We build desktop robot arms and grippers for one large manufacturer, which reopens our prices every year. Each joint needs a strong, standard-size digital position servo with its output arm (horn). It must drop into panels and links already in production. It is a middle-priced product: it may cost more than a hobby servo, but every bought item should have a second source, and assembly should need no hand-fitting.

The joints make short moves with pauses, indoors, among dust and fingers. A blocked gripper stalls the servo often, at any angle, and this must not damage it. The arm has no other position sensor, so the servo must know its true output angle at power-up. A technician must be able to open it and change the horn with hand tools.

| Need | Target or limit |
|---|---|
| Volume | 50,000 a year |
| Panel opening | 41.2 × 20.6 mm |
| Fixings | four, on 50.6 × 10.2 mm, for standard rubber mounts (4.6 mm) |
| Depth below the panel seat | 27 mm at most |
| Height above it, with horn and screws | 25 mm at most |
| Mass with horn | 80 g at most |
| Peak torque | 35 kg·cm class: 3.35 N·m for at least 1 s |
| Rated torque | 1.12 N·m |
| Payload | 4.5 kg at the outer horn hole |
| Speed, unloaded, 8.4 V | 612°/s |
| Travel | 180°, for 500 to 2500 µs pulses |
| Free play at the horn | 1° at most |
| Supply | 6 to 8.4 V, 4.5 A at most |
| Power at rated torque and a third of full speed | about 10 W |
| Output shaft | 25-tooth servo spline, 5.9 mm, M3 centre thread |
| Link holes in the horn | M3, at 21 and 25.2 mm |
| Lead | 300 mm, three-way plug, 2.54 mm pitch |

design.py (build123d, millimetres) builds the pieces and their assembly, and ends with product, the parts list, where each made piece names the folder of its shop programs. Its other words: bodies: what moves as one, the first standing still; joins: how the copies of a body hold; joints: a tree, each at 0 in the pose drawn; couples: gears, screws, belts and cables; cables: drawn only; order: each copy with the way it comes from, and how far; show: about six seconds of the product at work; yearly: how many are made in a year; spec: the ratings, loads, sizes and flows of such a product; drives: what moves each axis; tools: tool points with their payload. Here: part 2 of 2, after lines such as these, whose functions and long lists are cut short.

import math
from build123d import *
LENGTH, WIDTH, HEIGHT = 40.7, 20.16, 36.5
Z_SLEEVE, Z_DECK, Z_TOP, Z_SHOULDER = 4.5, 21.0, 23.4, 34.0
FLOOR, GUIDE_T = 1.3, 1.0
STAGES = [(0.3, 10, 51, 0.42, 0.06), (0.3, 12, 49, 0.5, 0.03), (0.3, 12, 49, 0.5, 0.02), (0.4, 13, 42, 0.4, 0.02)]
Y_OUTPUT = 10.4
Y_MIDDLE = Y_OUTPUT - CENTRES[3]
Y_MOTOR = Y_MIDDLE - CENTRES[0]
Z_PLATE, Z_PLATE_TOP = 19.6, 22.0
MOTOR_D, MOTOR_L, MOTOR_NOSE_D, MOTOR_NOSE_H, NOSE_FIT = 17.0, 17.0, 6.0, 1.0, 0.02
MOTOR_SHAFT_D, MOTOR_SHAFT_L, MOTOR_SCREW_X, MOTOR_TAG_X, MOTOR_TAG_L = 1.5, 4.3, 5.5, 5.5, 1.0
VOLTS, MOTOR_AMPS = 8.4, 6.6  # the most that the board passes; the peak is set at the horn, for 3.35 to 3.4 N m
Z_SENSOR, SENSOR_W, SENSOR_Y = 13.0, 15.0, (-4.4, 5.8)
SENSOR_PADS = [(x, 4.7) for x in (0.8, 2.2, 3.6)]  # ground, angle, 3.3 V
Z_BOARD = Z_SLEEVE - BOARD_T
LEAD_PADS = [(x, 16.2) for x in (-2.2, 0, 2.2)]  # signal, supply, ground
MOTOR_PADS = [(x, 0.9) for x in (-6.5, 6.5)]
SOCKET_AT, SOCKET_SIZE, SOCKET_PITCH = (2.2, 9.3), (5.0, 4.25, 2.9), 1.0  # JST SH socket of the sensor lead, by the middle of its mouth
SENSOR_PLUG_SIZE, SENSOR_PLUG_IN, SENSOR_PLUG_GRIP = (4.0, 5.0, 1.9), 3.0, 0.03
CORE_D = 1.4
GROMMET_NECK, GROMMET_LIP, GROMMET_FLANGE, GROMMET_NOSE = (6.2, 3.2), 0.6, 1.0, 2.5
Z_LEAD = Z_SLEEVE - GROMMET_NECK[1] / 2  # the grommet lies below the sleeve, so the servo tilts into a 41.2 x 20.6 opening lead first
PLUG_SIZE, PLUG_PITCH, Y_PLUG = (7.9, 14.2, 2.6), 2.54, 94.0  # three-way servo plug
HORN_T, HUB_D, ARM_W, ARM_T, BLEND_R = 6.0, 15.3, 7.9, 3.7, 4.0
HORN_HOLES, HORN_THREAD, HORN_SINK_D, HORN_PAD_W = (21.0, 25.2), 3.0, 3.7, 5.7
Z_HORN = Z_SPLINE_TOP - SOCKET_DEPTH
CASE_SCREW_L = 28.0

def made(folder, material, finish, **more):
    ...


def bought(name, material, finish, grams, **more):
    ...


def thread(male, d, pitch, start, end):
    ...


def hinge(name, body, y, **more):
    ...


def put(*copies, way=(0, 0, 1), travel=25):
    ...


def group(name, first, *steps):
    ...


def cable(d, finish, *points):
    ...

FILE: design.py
def lead_core(side, finish):
    """One core of the 300 mm ribbon, from its pad under the board through the grommet, out and back to the plug."""
    x = side * CORE_D
    return cable(CORE_D, finish,
                 ((*LEAD_PADS[side + 1], Z_BOARD - CORE_D / 2), BACK), ((x, LENGTH / 2 - 2, Z_LEAD), BACK), ((x, LENGTH / 2 + GROMMET_NOSE + 1, Z_LEAD), BACK),
                 ((x + 0.3, 75, 6.0), (0, 1, 0.03)), ((x + 2.8, 193, 10.7), BACK), ((x + 2.8, 198, 5.7), DOWN), ((x + 2.7, 193, CORE_D / 2), FRONT),
                 ((x + 0.7, Y_PLUG + 15, CORE_D / 2), FRONT), ((side * PLUG_PITCH, Y_PLUG, PLUG_SIZE[2] / 2), FRONT))


def motor_wire(side, finish):
    """Soldered to the board first, and to the motor's tag in the open; its bow lets the board swing out about its front edge."""
    z = (FLOOR + Z_PLATE - MOTOR_L) / 2
    return cable(1.0, finish, ((side * MOTOR_TAG_X, Y_MOTOR + 0.15, z), (side * -0.3, 1, 0)), ((side * 4.0, -4.0, z), BACK),
                 ((*MOTOR_PADS[side > 0], Z_BOARD - 0.5), (side * 0.6, 1, 0.3)))


def sensor_wire(k, finish):
    """25 mm long and folded once under the sensor board, so that the plug reaches 20 mm out of the sleeve."""
    (x, y), bend = SENSOR_PADS[k], 2.3
    pin, low = SOCKET_AT[0] + (k - 1) * SOCKET_PITCH, Z_SLEEVE + SOCKET_SIZE[2] / 2
    high, fold = low + 2 * bend, 3.2
    return cable(0.7, finish, ((x, Y_OUTPUT + y, Z_SENSOR), DOWN), ((x, Y_OUTPUT + y - bend, high), FRONT), ((pin, fold, high), FRONT),
                 ((pin, fold - bend, low + bend), DOWN), ((pin, fold, low), BACK), ((pin, SOCKET_AT[1] + SENSOR_PLUG_IN - SENSOR_PLUG_SIZE[1], low), BACK))


DOWN, BACK, FRONT = (0, 0, -1), (0, 1, 0), (0, -1, 0)
NYLON, BLACK, BLUE = "PA6-GF30", "#1d2129 plastic", "#0bb4f0 anodised aluminium"
GEAR_STEEL, TOUGH_STEEL = "case-hardening steel 16MnCr5", "alloy steel 42CrMo4"
# Speed: 8.4 V less 0.34 A x 0.72 ohm (winding, bridge and shunt), over 2.76 mV s, is 28200 rpm, or 616 degrees a second at the horn.
# Torque: the board passes 6.6 A at most, which gives 18.2 mNm, or 3.5 N m at 70% through the gears. For the lower bearing's sake
# the firmware chops the current at 3.35 to 3.4 N m, as measured at the horn. At 6.6 A the stalled
# motor has 4.8 V, the bridge is on for 57% of the time, and the lead and its plug carry 3.7 A.
MOTOR = "coreless motor 17 x 17, shaft 1.5, 8.4 V, 28200 rpm, 0.7 ohm, 2.76 mNm/A, rated 6 mNm at 2.2 A, 18 mNm for 1.5 s"
UPPER_BEARING, LOWER_BEARING = "ball bearing 686, open, 6 x 13 x 3.5", "ball bearing 687, open, 7 x 14 x 3.5"

product = {
    "name": "Digital servo, 35 kg cm, with clamping horn",
    "yearly": 50000,
    "pieces": {
        "Top cover": made("top_cover", NYLON, BLACK),
        "Gear deck": made("gear_deck", NYLON, BLACK),
        "Sleeve": made("sleeve", "aluminium 6063-T6", BLUE),
        "Bottom cover": made("bottom_cover", NYLON, BLACK),
        "Label": made("label", "PET", "#3a4252 plastic"),
        "Grommet": made("grommet", "rubber NBR", "black rubber"),
        "Motor pad": made("motor_pad", "rubber EPDM", "black rubber"),
        "Motor pinion": made("motor_pinion", "brass C360", "brass"),
        "First pinion": made("first_pinion", GEAR_STEEL, "steel"),
        "First wheel": made("first_wheel", TOUGH_STEEL, "steel"),
        "Second pinion": made("second_pinion", GEAR_STEEL, "steel"),
        "Second wheel": made("second_wheel", TOUGH_STEEL, "steel"),
        "Third pinion": made("third_pinion", GEAR_STEEL, "steel"),
        "Third wheel": made("third_wheel", TOUGH_STEEL, "steel"),
        "Output gear": made("output_gear", GEAR_STEEL, "nickel"),
        "Middle pin": made("middle_pin", "bearing steel 100Cr6", "steel"),
        "Turret pin": made("turret_pin", "bearing steel 100Cr6", "steel"),
        "Pin bush": made("pin_bush", "brass C360", "brass"),
        "Deck bush": made("deck_bush", "brass C360", "brass"),
        "Turret bush": made("turret_bush", "brass C360", "brass"),
        "Magnet carrier": made("magnet_carrier", NYLON, "white plastic"),
        "Sensor board": made("sensor_board", "FR4", "green"),
        "Control board": made("control_board", "FR4", "green"),
        "Horn": made("horn", "aluminium 6061-T6", BLUE),
        "Motor": bought(MOTOR, "steel, nickel plated", "nickel", 20.5,
                        threads=[thread(False, 1.6, 0.35, (x, 0, 0), (x, 0, -2.5)) for x in (-MOTOR_SCREW_X, MOTOR_SCREW_X)]),
        "Motor shaft": bought(MOTOR, "stainless steel", "steel", 0.3),  # the rotor's winding is counted with the can
        "Bearing inner ring": bought(UPPER_BEARING, "bearing steel", "steel", 0.55),
        "Bearing outer ring": bought(UPPER_BEARING, "bearing steel", "steel", 1.35),
        "Lower bearing inner ring": bought(LOWER_BEARING, "bearing steel", "steel", 0.6),
        "Lower bearing outer ring": bought(LOWER_BEARING, "bearing steel", "steel", 1.4),
        "Shaft seal": {"bought": "ORING 6x1"},
        "Magnet": bought("NdFeB encoder magnet N35SH 6 x 2.5 with a D-bore of 2, magnetised across its flat, good to 150 C",
                         "neodymium, nickel plated", "nickel", 0.48),
        "Sensor socket": bought("socket JST SM03B-SRSS-TB, three ways at 1 mm, keyed, side entry", "nylon", "ivory plastic", 0.08),
        "Sensor plug": bought("plug JST SHR-03V-S-B, three ways at 1 mm, keyed, crimped on the sensor's wires", "PBT", "white plastic", 0.04),
        "Case screw": bought("thread-forming pan head screw 2 x 28, cross recess", "steel, nickel plated", "nickel", 0.7,
                             threads=[thread(True, 2, -0.4, (0, 0, 0), (0, 0, -CASE_SCREW_L))]),
        "Motor screw": {"bought": "ISO7045 M1.6x4"},
        "Sensor screw": {"bought": "TAPPING 1.7x5"},
        "Horn screw": bought("pan head screw M3 x 6, head 5 x 2, cross recess", "steel, nickel plated", "nickel", 0.55,
                             threads=[thread(True, 3, 0.5, (0, 0, 0), (0, 0, -6))]),
        "Clamp screw": {"bought": "ISO4762 M2x8", "finish": "stainless steel"},
        "Plug": bought("servo plug, three sockets at 2.54 mm, crimped on the lead", "nylon", "black plastic", 0.5),
    },
    "bodies": {
        "case": ["Gear deck-1"],
        "output": ["Output gear-1", "Bearing inner ring-1", "Lower bearing outer ring-1", "Magnet carrier-1", "Magnet-1",
                   "Horn-1", "Horn screw-1", "Clamp screw-1", "Clamp screw-2"],
        "third gear": ["Third pinion-1", "Third wheel-1"],
        "second gear": ["Second pinion-1", "Second wheel-1"],
        "first gear": ["First pinion-1", "First wheel-1"],
        "rotor": ["Motor shaft-1", "Motor pinion-1"],
    },
    "joins": [
        ["Motor pinion-1", "Motor shaft-1", "press"],
        *[[f"{n} pinion-1", f"{n} wheel-1", "press"] for n in ("First", "Second", "Third")],
        ["Deck bush-1", "Gear deck-1", "press"], ["Pin bush-1", "Top cover-1", "press"], ["Turret bush-1", "Top cover-1", "press"],
        ["Turret pin-1", "Gear deck-1", "press"],
        ["Bearing outer ring-1", "Top cover-1", "press"], ["Lower bearing outer ring-1", "Output gear-1", "press"],
        ["Magnet carrier-1", "Output gear-1", "press"],  # a push fit by hand on the blade's four crush ribs
        ["Magnet-1", "Magnet carrier-1", "glue"],
        ["Sensor socket-1", "Control board-1", "solder"], ["Sensor plug-1", "Sensor socket-1", "press"],
        ["Horn-1", "Output gear-1", "clamp"],
        ["Label-1", "Top cover-1", "glue"], ["Motor pad-1", "Bottom cover-1", "glue"],
    ],
    "joints": [
        hinge("output", "output", Y_OUTPUT, range=[-90, 90]),
        hinge("third gear", "third gear", Y_MIDDLE),
        hinge("second gear", "second gear", Y_MOTOR),
        hinge("first gear", "first gear", Y_MIDDLE),
        hinge("rotor", "rotor", Y_MOTOR),
    ],
    "couples": [
        {"follows": follows, "drive": drive, "ratio": -wheel / pinion, "between": between}
        for (_, pinion, wheel, *_), follows, drive, between in (
            (STAGES[3], "third gear", "output", ["Third pinion-1", "Output gear-1"]),
            (STAGES[2], "second gear", "third gear", ["Second pinion-1", "Third wheel-1"]),
            (STAGES[1], "first gear", "second gear", ["First pinion-1", "Second wheel-1"]),
            (STAGES[0], "rotor", "first gear", ["Motor pinion-1", "First wheel-1"]))
    ],
    # The payload is the rated torque at the horn's outer hole, with the axis level; the peak is three times that.
    "drives": [{"joint": "output", "by": ["Motor-1", "Motor shaft-1"], "rated": 1.12, "peak": 3.35, "speed": 612, "brake": False}],
    "tools": [{"on": "Horn-1", "at": [0, Y_OUTPUT - HORN_HOLES[1], Z_HORN + HORN_T], "payload_kg": 4.5}],
    # Supply rail: 6 to 8.4 V from the receiver, 3.7 A at most, by the plug and the red and brown cores to J1 of the control board.
    # Logic rail: 3.3 V, 20 mA, from the regulator U2 to the microcontroller U1, the shunt's amplifier U5 and, by J3, the sensor board.
    # Command: 500 to 2500 us pulses by the yellow core to J1 and U1.
    # Motor: 6.6 A at most, from the H-bridge Q1 to Q4 with its gate drivers U3 and U4, by two wires from J2 to its tags.
    # Angle sensor: its analogue output by the white wire to the socket J3 and U1.
    # Motor current: shunt R2 and U5 to U1's comparator, which ends each pulse at the limit. Motor heat: thermistor R3, beside its pocket.
    # There is no brake, fan or stop button: the bridge shorts the motor to slow it, and the servo stops when its supply is taken away.
    # A stall puts 31 W into a winding of about 0.7 J/K, and the closed case sheds about 2.1 W at 55 C. So U1 sums the current squared,
    # allows the full current for 1.5 s (65 K) and then 2.2 A, which holds the rated torque, and shorts the motor after 8 s of stall or at
    # 55 C on the thermistor. It also keeps the supply's mean under 3.7 A, and ends the travel. Its firmware is not written here
    "cables": [
        lead_core(-1, "#ffc61e plastic"), lead_core(0, "#e0161e plastic"), lead_core(1, "#4a2a28 plastic"),
        motor_wire(-1, "red plastic"), motor_wire(1, "black plastic"),
        sensor_wire(0, "black plastic"), sensor_wire(1, "white plastic"), sensor_wire(2, "red plastic"),
    ],
    "order": [
        {"put": ["Gear deck-1"]},
        put("Deck bush-1"),
        put("Magnet carrier-1"),
        put("Magnet-1", way=DOWN),  # bonded in the open, before there is any grease
        group("first gear", ["First pinion-1"], put("First wheel-1", way=DOWN)),
        {"put": ["@first gear"], "path": [[0, 0, 1.1], [22, 0, 0]]},  # in from the side, under the turret's roof
        put("Middle pin-1", "Turret pin-1"),
        group("motor", ["Motor-1", "Motor shaft-1"], put("Motor pinion-1")),
        put("@motor", way=DOWN),
        put("Motor screw-1", "Motor screw-2"),
        group("second gear", ["Second pinion-1"], put("Second wheel-1", way=DOWN)),
        put("@second gear"),
        group("output gear", ["Output gear-1"], put("Lower bearing outer ring-1", "Lower bearing inner ring-1", way=DOWN)),
        put("@output gear"),
        group("third gear", ["Third pinion-1"], put("Third wheel-1")),
        put("@third gear"),  # meshes, pins and bearings are greased now
        group("top", ["Top cover-1"], put("Pin bush-1", "Turret bush-1", way=DOWN), put("Shaft seal-1", way=DOWN),
              put("Bearing outer ring-1", "Bearing inner ring-1", way=DOWN)),
        put("@top"),
        put("Sensor board-1", way=DOWN),  # with its wires soldered on
        put("Sensor screw-1", "Sensor screw-2", way=DOWN),
        put("Sleeve-1", way=DOWN),  # with thermal paste on the motor
        group("board", ["Control board-1"], put("Sensor socket-1"), put("Sensor plug-1", way=FRONT, travel=3.5)),  # plugged in beside the sleeve
        put("@board", way=DOWN),  # then its two wires are soldered to the motor's tags
        put("Grommet-1", way=DOWN),
        group("bottom", ["Bottom cover-1"], put("Motor pad-1")),
        put("@bottom", way=DOWN),
        put(*[f"Case screw-{k}" for k in (1, 2, 3, 4)], way=DOWN, travel=35),
        # A jig now holds the spline at mid travel and at both ends, and U1 stores the three readings, on a command by the signal core
        put("Label-1"),
        put("Horn-1"),
        put("Horn screw-1"),
        put("Clamp screw-1", "Clamp screw-2", way=(-1, 0, 0)),
        put("Plug-1"),  # it comes crimped on the lead, which is drawn through the grommet and soldered before the board goes in
    ],
    "show": [
        {"move": {"output": 90}, "seconds": 1.2},
        {"move": {"output": -90}, "seconds": 2.0},
        {"move": {"output": 45}, "seconds": 1.2},
        {"move": {"output": -30}, "seconds": 0.9},
        {"move": {"output": 0}, "seconds": 0.7},
    ],
    "spec": {"grams": 72, "volts": VOLTS, "watts": 10},
}
